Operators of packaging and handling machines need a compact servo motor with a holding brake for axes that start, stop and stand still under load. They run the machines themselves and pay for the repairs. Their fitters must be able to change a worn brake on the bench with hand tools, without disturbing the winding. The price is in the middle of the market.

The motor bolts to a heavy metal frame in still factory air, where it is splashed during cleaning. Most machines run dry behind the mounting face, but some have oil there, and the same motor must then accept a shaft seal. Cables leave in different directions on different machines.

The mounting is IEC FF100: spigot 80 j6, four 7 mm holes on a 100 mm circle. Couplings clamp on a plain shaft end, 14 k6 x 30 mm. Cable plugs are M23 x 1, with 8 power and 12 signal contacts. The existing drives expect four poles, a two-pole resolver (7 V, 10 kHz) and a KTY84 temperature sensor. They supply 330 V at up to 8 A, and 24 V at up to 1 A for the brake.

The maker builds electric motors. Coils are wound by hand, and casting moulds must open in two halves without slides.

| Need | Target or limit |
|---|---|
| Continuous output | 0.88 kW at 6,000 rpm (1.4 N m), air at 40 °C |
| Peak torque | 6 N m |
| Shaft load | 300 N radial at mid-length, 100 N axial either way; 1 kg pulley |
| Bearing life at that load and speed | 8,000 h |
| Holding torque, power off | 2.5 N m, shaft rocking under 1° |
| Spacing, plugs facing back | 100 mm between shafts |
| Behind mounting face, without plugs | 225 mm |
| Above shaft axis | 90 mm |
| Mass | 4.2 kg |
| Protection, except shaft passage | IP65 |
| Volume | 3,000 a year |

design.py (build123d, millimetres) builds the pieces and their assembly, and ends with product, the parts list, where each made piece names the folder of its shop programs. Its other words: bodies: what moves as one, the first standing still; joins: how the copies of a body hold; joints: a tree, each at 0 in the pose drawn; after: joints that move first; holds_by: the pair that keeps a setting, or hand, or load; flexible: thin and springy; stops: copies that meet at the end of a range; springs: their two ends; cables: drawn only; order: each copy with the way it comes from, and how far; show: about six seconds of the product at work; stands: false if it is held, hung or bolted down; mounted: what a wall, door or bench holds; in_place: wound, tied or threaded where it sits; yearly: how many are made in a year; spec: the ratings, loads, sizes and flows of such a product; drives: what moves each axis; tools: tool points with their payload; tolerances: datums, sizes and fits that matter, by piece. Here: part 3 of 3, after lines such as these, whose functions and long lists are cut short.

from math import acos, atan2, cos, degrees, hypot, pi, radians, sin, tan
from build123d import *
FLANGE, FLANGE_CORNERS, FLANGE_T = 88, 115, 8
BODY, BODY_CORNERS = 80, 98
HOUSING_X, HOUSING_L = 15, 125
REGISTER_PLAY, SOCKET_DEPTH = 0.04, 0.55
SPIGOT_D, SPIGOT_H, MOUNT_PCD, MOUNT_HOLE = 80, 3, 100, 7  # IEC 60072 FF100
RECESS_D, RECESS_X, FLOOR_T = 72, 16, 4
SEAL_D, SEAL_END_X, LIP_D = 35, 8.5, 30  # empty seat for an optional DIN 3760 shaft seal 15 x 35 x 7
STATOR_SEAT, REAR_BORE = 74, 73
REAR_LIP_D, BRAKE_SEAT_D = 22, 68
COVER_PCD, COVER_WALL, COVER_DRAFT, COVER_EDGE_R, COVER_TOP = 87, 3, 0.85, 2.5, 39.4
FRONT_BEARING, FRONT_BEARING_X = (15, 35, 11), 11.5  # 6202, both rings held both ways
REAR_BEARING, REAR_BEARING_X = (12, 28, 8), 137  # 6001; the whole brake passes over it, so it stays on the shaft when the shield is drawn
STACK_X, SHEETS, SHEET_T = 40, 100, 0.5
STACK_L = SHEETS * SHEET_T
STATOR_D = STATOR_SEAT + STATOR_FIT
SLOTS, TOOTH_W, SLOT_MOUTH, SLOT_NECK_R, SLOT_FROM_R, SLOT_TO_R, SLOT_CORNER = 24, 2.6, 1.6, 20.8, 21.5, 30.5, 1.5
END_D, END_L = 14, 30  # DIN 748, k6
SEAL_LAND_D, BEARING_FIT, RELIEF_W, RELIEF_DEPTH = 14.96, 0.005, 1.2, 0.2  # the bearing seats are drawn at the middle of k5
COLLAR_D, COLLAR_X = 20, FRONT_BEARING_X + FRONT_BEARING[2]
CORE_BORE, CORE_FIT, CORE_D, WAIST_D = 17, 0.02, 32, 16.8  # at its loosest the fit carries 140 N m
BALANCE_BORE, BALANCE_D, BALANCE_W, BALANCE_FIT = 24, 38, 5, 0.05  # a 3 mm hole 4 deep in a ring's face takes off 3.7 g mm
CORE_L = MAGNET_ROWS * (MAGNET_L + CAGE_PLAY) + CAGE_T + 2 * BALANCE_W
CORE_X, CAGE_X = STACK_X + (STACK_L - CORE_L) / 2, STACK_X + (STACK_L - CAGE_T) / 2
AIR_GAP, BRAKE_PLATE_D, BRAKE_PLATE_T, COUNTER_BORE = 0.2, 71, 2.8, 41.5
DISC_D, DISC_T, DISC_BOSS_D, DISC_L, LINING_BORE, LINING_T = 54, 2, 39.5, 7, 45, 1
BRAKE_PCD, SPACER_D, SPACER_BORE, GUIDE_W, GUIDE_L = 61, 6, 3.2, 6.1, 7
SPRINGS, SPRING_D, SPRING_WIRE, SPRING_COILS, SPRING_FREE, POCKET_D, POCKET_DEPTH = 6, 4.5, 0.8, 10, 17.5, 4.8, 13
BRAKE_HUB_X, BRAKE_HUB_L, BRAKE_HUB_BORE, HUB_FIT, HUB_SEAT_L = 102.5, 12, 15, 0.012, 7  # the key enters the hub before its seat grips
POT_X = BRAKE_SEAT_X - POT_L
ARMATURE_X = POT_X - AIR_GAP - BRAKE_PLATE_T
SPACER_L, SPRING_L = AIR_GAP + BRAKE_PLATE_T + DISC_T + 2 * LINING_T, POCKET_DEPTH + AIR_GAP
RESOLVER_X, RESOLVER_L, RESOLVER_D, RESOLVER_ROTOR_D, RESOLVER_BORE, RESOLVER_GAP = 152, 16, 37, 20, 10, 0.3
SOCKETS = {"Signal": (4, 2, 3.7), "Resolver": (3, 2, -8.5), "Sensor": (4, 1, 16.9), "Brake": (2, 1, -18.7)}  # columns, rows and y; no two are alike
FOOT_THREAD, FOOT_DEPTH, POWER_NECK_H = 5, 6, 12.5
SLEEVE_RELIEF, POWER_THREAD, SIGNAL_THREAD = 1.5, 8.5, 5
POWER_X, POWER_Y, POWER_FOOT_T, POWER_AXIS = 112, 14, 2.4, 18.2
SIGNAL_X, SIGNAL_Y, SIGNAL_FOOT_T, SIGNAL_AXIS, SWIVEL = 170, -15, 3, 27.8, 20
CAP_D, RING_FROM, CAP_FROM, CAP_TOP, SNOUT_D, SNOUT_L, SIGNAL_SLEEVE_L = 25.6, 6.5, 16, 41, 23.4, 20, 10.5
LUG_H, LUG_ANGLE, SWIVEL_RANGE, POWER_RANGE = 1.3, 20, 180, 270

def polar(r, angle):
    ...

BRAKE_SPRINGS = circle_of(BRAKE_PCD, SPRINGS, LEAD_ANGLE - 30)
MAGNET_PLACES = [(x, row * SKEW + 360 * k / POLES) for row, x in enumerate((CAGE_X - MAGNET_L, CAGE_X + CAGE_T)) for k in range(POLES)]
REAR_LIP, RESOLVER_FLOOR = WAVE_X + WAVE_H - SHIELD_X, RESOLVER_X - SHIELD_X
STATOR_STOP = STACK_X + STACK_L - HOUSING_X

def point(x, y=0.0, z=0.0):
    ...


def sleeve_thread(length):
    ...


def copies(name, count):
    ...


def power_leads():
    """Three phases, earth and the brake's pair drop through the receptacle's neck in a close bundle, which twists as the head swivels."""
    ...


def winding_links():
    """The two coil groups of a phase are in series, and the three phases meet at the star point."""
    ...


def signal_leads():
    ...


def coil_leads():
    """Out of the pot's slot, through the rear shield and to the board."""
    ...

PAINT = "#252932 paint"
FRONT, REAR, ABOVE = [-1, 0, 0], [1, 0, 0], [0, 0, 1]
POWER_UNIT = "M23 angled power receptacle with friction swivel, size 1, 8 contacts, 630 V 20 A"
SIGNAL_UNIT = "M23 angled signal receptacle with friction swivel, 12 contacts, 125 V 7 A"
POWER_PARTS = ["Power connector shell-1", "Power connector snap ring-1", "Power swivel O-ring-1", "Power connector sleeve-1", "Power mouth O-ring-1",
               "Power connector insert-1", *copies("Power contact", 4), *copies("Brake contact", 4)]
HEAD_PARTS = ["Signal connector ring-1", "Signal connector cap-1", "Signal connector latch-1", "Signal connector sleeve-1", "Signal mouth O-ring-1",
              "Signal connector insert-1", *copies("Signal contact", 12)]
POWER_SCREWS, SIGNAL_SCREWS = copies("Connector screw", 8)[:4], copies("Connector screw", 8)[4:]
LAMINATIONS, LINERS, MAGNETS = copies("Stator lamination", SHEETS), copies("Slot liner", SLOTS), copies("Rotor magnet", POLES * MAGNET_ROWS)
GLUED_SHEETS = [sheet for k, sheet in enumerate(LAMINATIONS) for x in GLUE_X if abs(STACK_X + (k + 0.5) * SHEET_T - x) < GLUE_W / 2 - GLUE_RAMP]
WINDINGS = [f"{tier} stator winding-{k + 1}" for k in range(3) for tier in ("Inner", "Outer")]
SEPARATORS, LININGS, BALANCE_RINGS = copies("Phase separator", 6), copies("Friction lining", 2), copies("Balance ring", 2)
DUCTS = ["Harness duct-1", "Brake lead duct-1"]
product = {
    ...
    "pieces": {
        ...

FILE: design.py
        "Sealing washer": {"bought": "bonded sealing washer M4, 4.5 x 7 x 1, steel with an NBR lip", "material": "steel", "finish": "zinc steel", "grams": 0.15},
        "Power connector base": {"bought": POWER_UNIT, "material": "zinc", "finish": PAINT, "grams": 18},
        "Power connector shell": {"bought": POWER_UNIT, "material": "zinc", "finish": PAINT, "grams": 48},
        "Power connector snap ring": {"bought": POWER_UNIT, "material": "spring steel", "finish": "steel", "grams": 0.35, "flexible": True},
        **{f"{name} {place} O-ring": {"bought": unit, "material": "rubber FKM", "finish": "black rubber", "grams": 0.1}
           for name, unit in (("Power", POWER_UNIT), ("Signal", SIGNAL_UNIT)) for place in ("swivel", "mouth")},
        "Power connector sleeve": {"bought": POWER_UNIT, "material": "brass", "finish": "nickel", "grams": 16, "threads": sleeve_thread(POWER_THREAD)},
        "Power connector insert": {"bought": POWER_UNIT, "material": "PBT-GF30 V0", "finish": "dark grey plastic", "grams": 4},
        "Power contact": {"bought": POWER_UNIT, "material": "brass", "finish": "gold", "grams": 0.5},
        "Brake contact": {"bought": POWER_UNIT, "material": "brass", "finish": "gold", "grams": 0.13},
        "Signal connector base": {"bought": SIGNAL_UNIT, "material": "zinc", "finish": PAINT, "grams": 16},
        "Signal connector snap ring": {"bought": SIGNAL_UNIT, "material": "spring steel", "finish": "steel", "grams": 0.35, "flexible": True},
        "Signal connector ring": {"bought": SIGNAL_UNIT, "material": "zinc", "finish": PAINT, "grams": 10},
        "Signal connector cap": {"bought": SIGNAL_UNIT, "material": "zinc", "finish": PAINT, "grams": 38},
        "Signal connector latch": {"bought": SIGNAL_UNIT, "material": "stainless steel 304", "finish": "stainless steel", "grams": 0.3},
        "Signal connector sleeve": {"bought": SIGNAL_UNIT, "material": "brass", "finish": "nickel", "grams": 11, "threads": sleeve_thread(SIGNAL_THREAD)},
        "Signal connector insert": {"bought": SIGNAL_UNIT, "material": "PBT-GF30 V0", "finish": "dark grey plastic", "grams": 4},
        "Signal contact": {"bought": SIGNAL_UNIT, "material": "brass", "finish": "gold", "grams": 0.13},
        "Front O-ring": {"bought": "ORING 71.5x1.5"},
        "Rear O-ring": {"bought": "ORING 70.5x1.5"},
        "Connector seal": {"bought": "ORING 19x1.5"},
        "Cover screw": {"bought": "ISO4762 M3x20"},
        "Brake screw": {"bought": "ISO10642 M3x35"},
        "Clamp screw": {"bought": "ISO7045 M3x8"},
        "Board screw": {"bought": "ISO7045 M3x6"},
        "Earth screw": {"bought": "ISO7045 M3x6"},
        "Connector screw": {"bought": "low-head hexagon socket screw DIN 7984 M2.5x6", "material": "steel", "finish": PAINT, "grams": 0.4,
                            "threads": [{"male": True, "d": 2.5, "pitch": 0.45, "from": [0, 0, 0], "to": [0, 0, -6]}]},
    },
    "bodies": {
        "frame": ["Flange shield-1"],
        "rotor": ["Shaft-1", "Hub key-1", "Rotor core-1", *BALANCE_RINGS, "Magnet cage-1", *MAGNETS, "Rotor bandage-1", "Front bearing inner ring-1", "Shaft circlip-1",
                  "Rear bearing inner ring-1", "Brake hub-1", "Hub circlip-1", "Resolver rotor-1", "Resolver washer-1", "Resolver nut-1",
                  "Friction disc-1", *LININGS],  # the disc also floats along its hub
        "armature": ["Brake armature-1"],
        "power head": POWER_PARTS,
        "signal head": HEAD_PARTS,
    },
    "joins": [
        *[[a, b, "glue"] for a, b in zip(LAMINATIONS, LAMINATIONS[1:])],  # their bonding varnish, baked under pressure
        *[[sheet, "Housing-1", "press"] for sheet in LAMINATIONS[::11]],
        *[[sheet, "Housing-1", "glue"] for sheet in GLUED_SHEETS],  # one-part heat-curing epoxy for 180 C, in the two grooves
        # Insulation, coils, sensor and star point are laced with cord, then bonded by the impregnating resin
        ["End insulator-1", LAMINATIONS[0], "glue"],
        ["End insulator-2", LAMINATIONS[-1], "glue"],
        *[[name, "End insulator-1", "glue"] for name in LINERS],
        *[[name, LINERS[(4 * k + slot) % SLOTS], "glue"] for k, name in enumerate(WINDINGS) for slot in (1, 2, 7, 8)],
        *[[paper, name, "glue"] for paper in copies("End turn wrap", 2) for name in WINDINGS[1::2]],
        *[["End turn barrier-1", name, "glue"] for name in WINDINGS[::2]],
        *[[paper, name, "glue"] for paper, name in zip(SEPARATORS, 2 * WINDINGS[1::2])],
        ["Sensor pad-1", "Inner stator winding-1", "glue"],
        ["Temperature sensor-1", "Sensor pad-1", "glue"],
        ["Star point-1", "Inner stator winding-3", "glue"],
        # Rotor
        ["Rotor core-1", "Shaft-1", "press"],
        *[[name, "Rotor core-1", "press"] for name in BALANCE_RINGS],
        ["Magnet cage-1", "Rotor core-1", "glue"],
        *[[name, other, "glue"] for name in MAGNETS for other in ("Rotor core-1", "Rotor bandage-1")],
        ["Front bearing inner ring-1", "Shaft-1", "press"],
        ["Rear bearing inner ring-1", "Shaft-1", "press"],
        ["Brake hub-1", "Shaft-1", "press"],  # a transition fit; key, shoulder and circlip hold it
        # Brake, board and fittings
        ["Brake dowel-1", "Rear shield-1", "press"],
        ["Brake coil-1", "Brake pot-1", "glue"],  # potted in epoxy
        *[[name, "Friction disc-1", "glue"] for name in LININGS],  # hot-bonded, then ground to 4 +-0.02 over both linings
        *[[name, "Brake pot-1", "glue"] for name in DUCTS],
        *[[f"{name} socket-1", "Connection board-1", "solder"] for name in SOCKETS],
        ["Lead bush-1", "Cover-1", "snap"],
        ["Lead sleeving-1", "Housing-1", "glue"],
        ["Rating label-1", "Housing-1", "glue"],
        ["Serial plate-1", "Housing-1", "glue"],
        # Medium-strength thread lock, which a hand tool undoes; it also seals the connector screws that pass through a wall
        ["Resolver nut-1", "Shaft-1", "glue"],
        *[[name, "Rear shield-1", "glue"] for name in copies("Brake screw", 3) + copies("Clamp screw", 3) + copies("Board screw", 2) + copies("Cover screw", 4)],
        *[[name, "Housing-1", "glue"] for name in POWER_SCREWS],
        *[[name, "Cover-1", "glue"] for name in SIGNAL_SCREWS],
    ],
    "joints": [
        {"name": "brake", "type": "slide", "on": "frame", "moves": "armature", "at": point(ARMATURE_X), "axis": REAR, "range": [0, AIR_GAP]},
        {"name": "shaft", "type": "hinge", "on": "frame", "moves": "rotor", "at": point(COLLAR_X), "axis": REAR, "after": {"brake": AIR_GAP}},
        # In each swivel a squeezed O-ring gives the friction that holds it, and a snap ring keeps the head on
        {"name": "swivel", "type": "hinge", "on": "frame", "moves": "signal head", "at": point(SIGNAL_X, SIGNAL_Y, COVER_TOP + RING_FROM), "axis": ABOVE,
         "range": [-SWIVEL_RANGE / 2 - SWIVEL, SWIVEL_RANGE / 2 - SWIVEL], "holds_by": ["Signal connector base-1", "Signal connector ring-1"]},
        {"name": "power swivel", "type": "hinge", "on": "frame", "moves": "power head", "at": point(POWER_X, POWER_Y, BODY / 2 + POWER_NECK_H), "axis": ABOVE,
         "range": [-POWER_RANGE / 2, POWER_RANGE / 2], "holds_by": ["Power connector base-1", "Power connector shell-1"]},
    ],
    "stops": [
        {"joint": "brake", "at": 0, "between": ["Brake armature-1", "Friction lining-2"]},
        {"joint": "brake", "at": AIR_GAP, "between": ["Brake armature-1", "Brake pot-1"]},
        *[{"joint": "swivel", "at": side * SWIVEL_RANGE / 2 - SWIVEL, "between": ["Signal connector ring-1", "Signal connector base-1"]} for side in (-1, 1)],
        *[{"joint": "power swivel", "at": side * POWER_RANGE / 2, "between": ["Power connector shell-1", "Power connector base-1"]} for side in (-1, 1)],
    ],
    "springs": [{"copy": name, "from": ["frame", point(POT_X + POCKET_DEPTH, *at)], "to": ["armature", point(POT_X - AIR_GAP, *at)]}
                for name, at in zip(copies("Brake spring", SPRINGS), BRAKE_SPRINGS)],
    "drives": [
        {"joint": "shaft", "by": ["Inner stator winding-1", "Rotor core-1"], "rated": 1.4, "peak": 6, "speed": 36000, "brake": True},  # all six coil groups drive the magnets
    ],
    "tools": [{"on": "Shaft-1", "at": point(-END_L / 2), "payload_kg": 1}],
    # Motor rail: three phases from the servo drive in its cabinet, 330 V, 1.9 A rated and 8 A peak; power contacts 1 to 3, 0.5 mm2 ETFE leads to the coil groups, in star.
    # Fuses, the current limit, the over-temperature trip and the brake coil's varistor are the drive's.
    # Earth: power contact 4 to its own screw in the housing.
    # Brake rail: the drive's brake output, 24 V 0.8 A; brake contacts 1 and 2, ways 3 and 4 of the sensor's plug, the connection board, the coil's plug.
    # The stop circuit in the cabinet cuts both rails, and the springs close the brake.
    # Resolver: the drive's 7 V 10 kHz excitation, 50 mA, and its sine and cosine inputs; six signal contacts, through the connection board.
    # Temperature sensor: the drive's 2 mA measuring input; two signal contacts, through the connection board.
    "cables": power_leads() + winding_links() + signal_leads() + coil_leads(),
    "order": [
        {"group": "stator", "steps": [
            {"put": LAMINATIONS[:1]},
            *[{"put": [name], "from": REAR, "travel": 5} for name in LAMINATIONS[1:]],  # on a keyed mandrel, on which the rims are ground together
            {"put": ["End insulator-1"], "from": FRONT, "travel": 5},
            {"put": ["End insulator-2"], "from": REAR, "travel": 5},
            {"put": LINERS, "from": REAR, "travel": 60},  # they go in open, and are folded shut after winding
            {"put": WINDINGS[1::2], "in_place": "wound"},
            {"put": SEPARATORS[:3], "from": FRONT, "travel": 20},
            {"put": SEPARATORS[3:], "from": REAR, "travel": 20},
            {"put": WINDINGS[::2], "in_place": "wound"},
            {"put": copies("End turn wrap", 2), "in_place": "wound"},
            {"put": ["End turn barrier-1"], "from": FRONT, "travel": 15},
            {"put": ["Sensor pad-1"], "from": REAR, "travel": 10},
            {"put": ["Temperature sensor-1", "Star point-1"], "from": REAR, "travel": 10}]},
        {"group": "wound housing", "steps": [
            {"put": ["Housing-1"]},
            {"put": ["@stator"], "from": FRONT, "travel": 100},  # with the housing at 180 C, which gives 0.17 of play, and epoxy just laid in its grooves; then cured at 150 C
            {"put": ["Lead sleeving-1"], "from": ABOVE, "travel": 10}]},  # phases and brake feed are drawn up through it while both ends are open

        # The finished rotor is balanced on its journals in two planes to ISO 21940 G2.5, 1.6 g mm a plane, by drilling the balance rings' faces
        {"group": "rotor", "steps": [
            {"put": ["Rotor core-1"]},
            {"put": ["Magnet cage-1"], "from": REAR, "travel": 40},
            {"put": BALANCE_RINGS[:1], "from": FRONT, "travel": 10},
            {"put": BALANCE_RINGS[1:], "from": REAR, "travel": 10},
            {"put": ["Shaft-1"], "from": FRONT, "travel": 150},
            *[{"put": [name], "from": [0, *polar(1, angle)], "travel": 15} for name, (_, angle) in zip(MAGNETS, MAGNET_PLACES)],
            {"put": ["Rotor bandage-1"], "in_place": "wound"},
            {"put": ["Hub key-1"], "from": [0, 1, 0], "travel": 20},
            {"put": ["Brake hub-1"], "from": REAR, "travel": 80},
            {"put": ["Hub circlip-1"], "from": REAR, "travel": 70}]},
        {"group": "lined disc", "steps": [
            {"put": ["Friction disc-1"]},
            {"put": LININGS[:1], "from": FRONT, "travel": 10},
            {"put": LININGS[1:], "from": REAR, "travel": 10}]},
        {"group": "brake shield", "steps": [
            {"put": ["Rear shield-1"]},
            {"put": ["Brake dowel-1"], "from": FRONT, "travel": 10},
            {"put": ["Rear O-ring-1"], "from": FRONT, "travel": 10},
            {"put": ["Wave spring-1"], "from": FRONT, "travel": 20},  # set in grease
            {"put": ["Brake pot-1"], "from": FRONT, "travel": 10},
            {"put": ["Brake coil-1"], "from": FRONT, "travel": 20},
            {"put": copies("Brake spring", SPRINGS), "from": FRONT, "travel": 20},
            {"put": ["Brake armature-1"], "from": FRONT, "travel": 10},
            {"put": copies("Brake spacer", 3), "from": FRONT, "travel": 10},
            {"put": ["@lined disc"], "from": FRONT, "travel": 10},  # centred on a mandrel in the bearing seat until the springs clamp it
            {"put": ["Counter plate-1"], "from": FRONT, "travel": 10},
            {"put": copies("Brake screw", 3), "from": FRONT, "travel": 40},
            {"put": DUCTS, "from": REAR, "travel": 65}]},
        {"group": "board", "steps": [
            {"put": ["Connection board-1"]},
            {"put": [f"{name} socket-1" for name in SOCKETS], "from": REAR, "travel": 10}]},
        # Each receptacle comes as a base and a head. The base is screwed down first; the wired head is then pushed on until its snap ring springs out.
        # For repair the receptacle comes off whole: a 2 mm key reaches each screw beside the swivelled head.
        {"group": "cover", "steps": [
            {"put": ["Cover-1"]},
            {"put": ["Lead bush-1", "Connector seal-2"], "from": ABOVE, "travel": 10},
            {"put": ["Signal connector base-1", "Signal connector snap ring-1", "Signal swivel O-ring-1"], "from": ABOVE, "travel": 15},
            {"put": SIGNAL_SCREWS, "from": ABOVE, "travel": 25},
            {"put": HEAD_PARTS, "from": ABOVE, "travel": 30}]},
        {"put": ["Flange shield-1"]},
        {"put": ["Front bearing inner ring-1", "Front bearing outer ring-1"], "from": REAR, "travel": 20},
        {"put": ["Bearing circlip-1"], "from": REAR, "travel": 10},
        {"put": ["Front O-ring-1"], "from": REAR, "travel": 15},
        {"put": ["@rotor"], "from": REAR, "travel": 60},
        {"put": ["Shaft circlip-1"], "from": FRONT, "travel": 45},
        {"put": ["Rear bearing inner ring-1", "Rear bearing outer ring-1"], "from": REAR, "travel": 45},  # each bearing is pressed by a sleeve on its inner ring
        {"put": ["@wound housing"], "from": REAR, "travel": 165},
        # The harness's plug is passed through its duct, and drawn taut as the shield slides on by hand with the brake shut.
        # Bearing and register pilot it before the splines meet, and the shaft is turned a few degrees until they drop in.
        {"put": ["@brake shield"], "from": REAR, "travel": 72},
        {"put": copies("Sealing washer", 4), "from": REAR, "travel": 30},
        {"put": copies("Tie screw", 4), "from": REAR, "travel": 175},  # 1.6 N m
        {"put": ["Resolver stator-1", "Resolver rotor-1"], "from": REAR, "travel": 30},
        {"put": ["Resolver washer-1"], "from": REAR, "travel": 15},
        {"put": ["Resolver nut-1"], "from": REAR, "travel": 15},
        {"put": ["Resolver clamp-1"], "from": REAR, "travel": 15},
        {"put": copies("Clamp screw", 3), "from": REAR, "travel": 15},  # 0.4 N m, with the stator turned to the commutation angle
        {"put": ["@board"], "from": REAR, "travel": 25},
        {"put": copies("Board screw", 2), "from": REAR, "travel": 30},
        {"put": [f"{name} plug-1" for name in SOCKETS], "from": REAR, "travel": 25},
        {"put": ["Cover gasket-1"], "from": REAR, "travel": 30},
        {"put": ["@cover"], "from": REAR, "travel": 30},
        {"put": copies("Cover screw", 4), "from": REAR, "travel": 45},
        {"put": ["Earth lug-1"], "from": ABOVE, "travel": 10},
        {"put": ["Toothed washer-1"], "from": ABOVE, "travel": 10},
        {"put": ["Earth screw-1"], "from": ABOVE, "travel": 15},
        {"put": ["Connector seal-1"], "from": ABOVE, "travel": 10},
        {"put": ["Rating label-1", "Serial plate-1"], "from": ABOVE, "travel": 10},
        {"put": ["Power connector base-1"], "from": ABOVE, "travel": 15},
        {"put": POWER_SCREWS, "from": ABOVE, "travel": 25},
        {"put": POWER_PARTS, "from": ABOVE, "travel": 20},
    ],
    "show": [
        {"move": {"brake": AIR_GAP}, "seconds": 0.4},
        {"move": {"shaft": 1080}, "seconds": 2},
        {"move": {"shaft": 630}, "seconds": 1.2},
        {"move": {"shaft": 720}, "seconds": 0.5},
        {"move": {"brake": 0}, "seconds": 0.3},
        {"move": {"swivel": -100, "power swivel": 90}, "seconds": 0.9},
        {"move": {"swivel": 0, "power swivel": 0}, "seconds": 0.9},
    ],
    "tolerances": {
        "Flange shield": {"general": "ISO 2768-mK", "datums": [[0, FLANGE / 2 - 2, 0], [0, SPIGOT_D / 2, -1]], "features": [
            {"at": [0, SPIGOT_D / 2, -1], "size": [-0.007, 0.012]},  # j6
            {"at": [0, FRONT_BEARING[1] / 2, FRONT_BEARING_X + 5], "size": "H6", "position": 0.04, "ra": 0.8},
            {"at": [0, (STATOR_SEAT - REGISTER_PLAY) / 2, HOUSING_X + 1], "size": "js7", "position": 0.04},
            {"at": [0, LIP_D / 2 + 1, FRONT_BEARING_X], "place": 0.05},
            {"at": [0, BODY / 2 - 1.5, HOUSING_X], "place": 0.05}]},
        "Housing": {"general": "ISO 2768-mK", "datums": [[0, BODY / 2 - 1, 0], [0, STATOR_SEAT / 2, STATOR_STOP - STACK_L]], "features": [
            *[{"at": [0, STATOR_SEAT / 2, STATOR_STOP - z], "size": "JS6"} for z in (STACK_L - 2, STACK_L / 2, 2)],  # the seat's three lands
            {"at": [0, REAR_BORE / 2, HOUSING_L - 4], "size": "JS7", "position": 0.04},
            {"at": [0, BODY / 2 - 1, HOUSING_L], "place": 0.05}]},
        "Rear shield": {"general": "ISO 2768-mK", "datums": [[0, BODY / 2 - 1.5, 0], [0, (REAR_BORE - REGISTER_PLAY) / 2, -1]], "features": [
            {"at": [0, (REAR_BORE - REGISTER_PLAY) / 2, -1], "size": "js7"},
            {"at": [0, REAR_BEARING[1] / 2, 0], "size": [0, 0.014], "position": 0.03, "ra": 0.8},  # the outer ring always slides
            {"at": [0, RESOLVER_D / 2, RESOLVER_FLOOR + 5], "size": "H7", "position": 0.04},
            {"at": [0, BRAKE_SEAT_D / 2, -FLOOR_T - 1], "size": "H8"},
            {"at": [0, REAR_LIP_D / 2 + 1, REAR_LIP], "place": 0.05}]},
        "Shaft": {"general": "ISO 2768-mK", "datums": [[0, COLLAR_D / 2 - 1, COLLAR_X], [0, (FRONT_BEARING[0] + BEARING_FIT) / 2, FRONT_BEARING_X + 5]], "features": [
            {"at": [0, END_D / 2, -END_L / 2], "size": [0.001, 0.012], "position": 0.02},  # k6
            *[{"at": [0, d / 2, x + 5], "size": "js5"} for d, x in ((CORE_BORE + CORE_FIT, CORE_X), (FRONT_BEARING[0] + BEARING_FIT, FRONT_BEARING_X),
                                                                    (BRAKE_HUB_BORE + HUB_FIT, BRAKE_HUB_X), (REAR_BEARING[0] + BEARING_FIT, REAR_BEARING_X))],
            {"at": [0, REAR_BEARING[0] / 2 + 0.6, REAR_BEARING_X], "place": 0.1}]},
        "Rotor core": {"datums": [[0, BALANCE_BORE / 2 - 1.5, 0], [0, CORE_BORE / 2, CORE_L / 2]], "features": [
            {"at": [0, CORE_BORE / 2, CORE_L / 2], "size": "JS5"},
            *[{"at": [0, (BALANCE_BORE + BALANCE_FIT) / 2, z], "size": "js7"} for z in (BALANCE_W / 2, CORE_L - BALANCE_W / 2)]]},
        "Balance ring": {"features": [{"at": [0, BALANCE_BORE / 2, BALANCE_W / 2], "size": "JS7"}]},
        "Stator lamination": {"features": [{"at": [0, STATOR_D / 2, SHEET_T / 2], "size": "js6"}]},
        "Brake hub": {"features": [{"at": [0, BRAKE_HUB_BORE / 2, BRAKE_HUB_L / 2], "size": "H7"}]},
        # Spacer, armature and lined disc set the brake's air gap
        "Friction disc": {"datums": [[DISC_D / 2 - 2, 0, DISC_L]], "features": [{"at": [DISC_D / 2 - 2, 0, DISC_L - DISC_T], "place": 0.02}]},
        "Brake armature": {"datums": [[DISC_D / 2 - 2, 0, 0]], "features": [{"at": [DISC_D / 2 - 2, 0, BRAKE_PLATE_T], "place": 0.01}]},
        "Brake spacer": {"datums": [[SPACER_D / 2 - 1, 0, 0]], "features": [{"at": [SPACER_D / 2 - 1, 0, SPACER_L], "place": 0.01}]},
    },
    "stands": False,
    "mounted": ["Flange shield-1"],
    "spec": {
        "grams": 3700,
        "volts": 330, "watts": 880, "rpm": 6000,
        "mates": [["Flange shield-1", "PCD 100"], ["Power connector sleeve-1", "M23x1"], ["Signal connector sleeve-1", "M23x1"]],  # the machine, and the cable plugs' nuts
        "loads": [{"on": "Shaft-1", "newtons": 300, "way": [0, 0, -1], "at": point(-END_L / 2)}, {"on": "Shaft-1", "newtons": 100, "way": REAR, "at": point(-END_L)},
                  {"joint": "shaft", "newton_metres": 6}],
    },
}
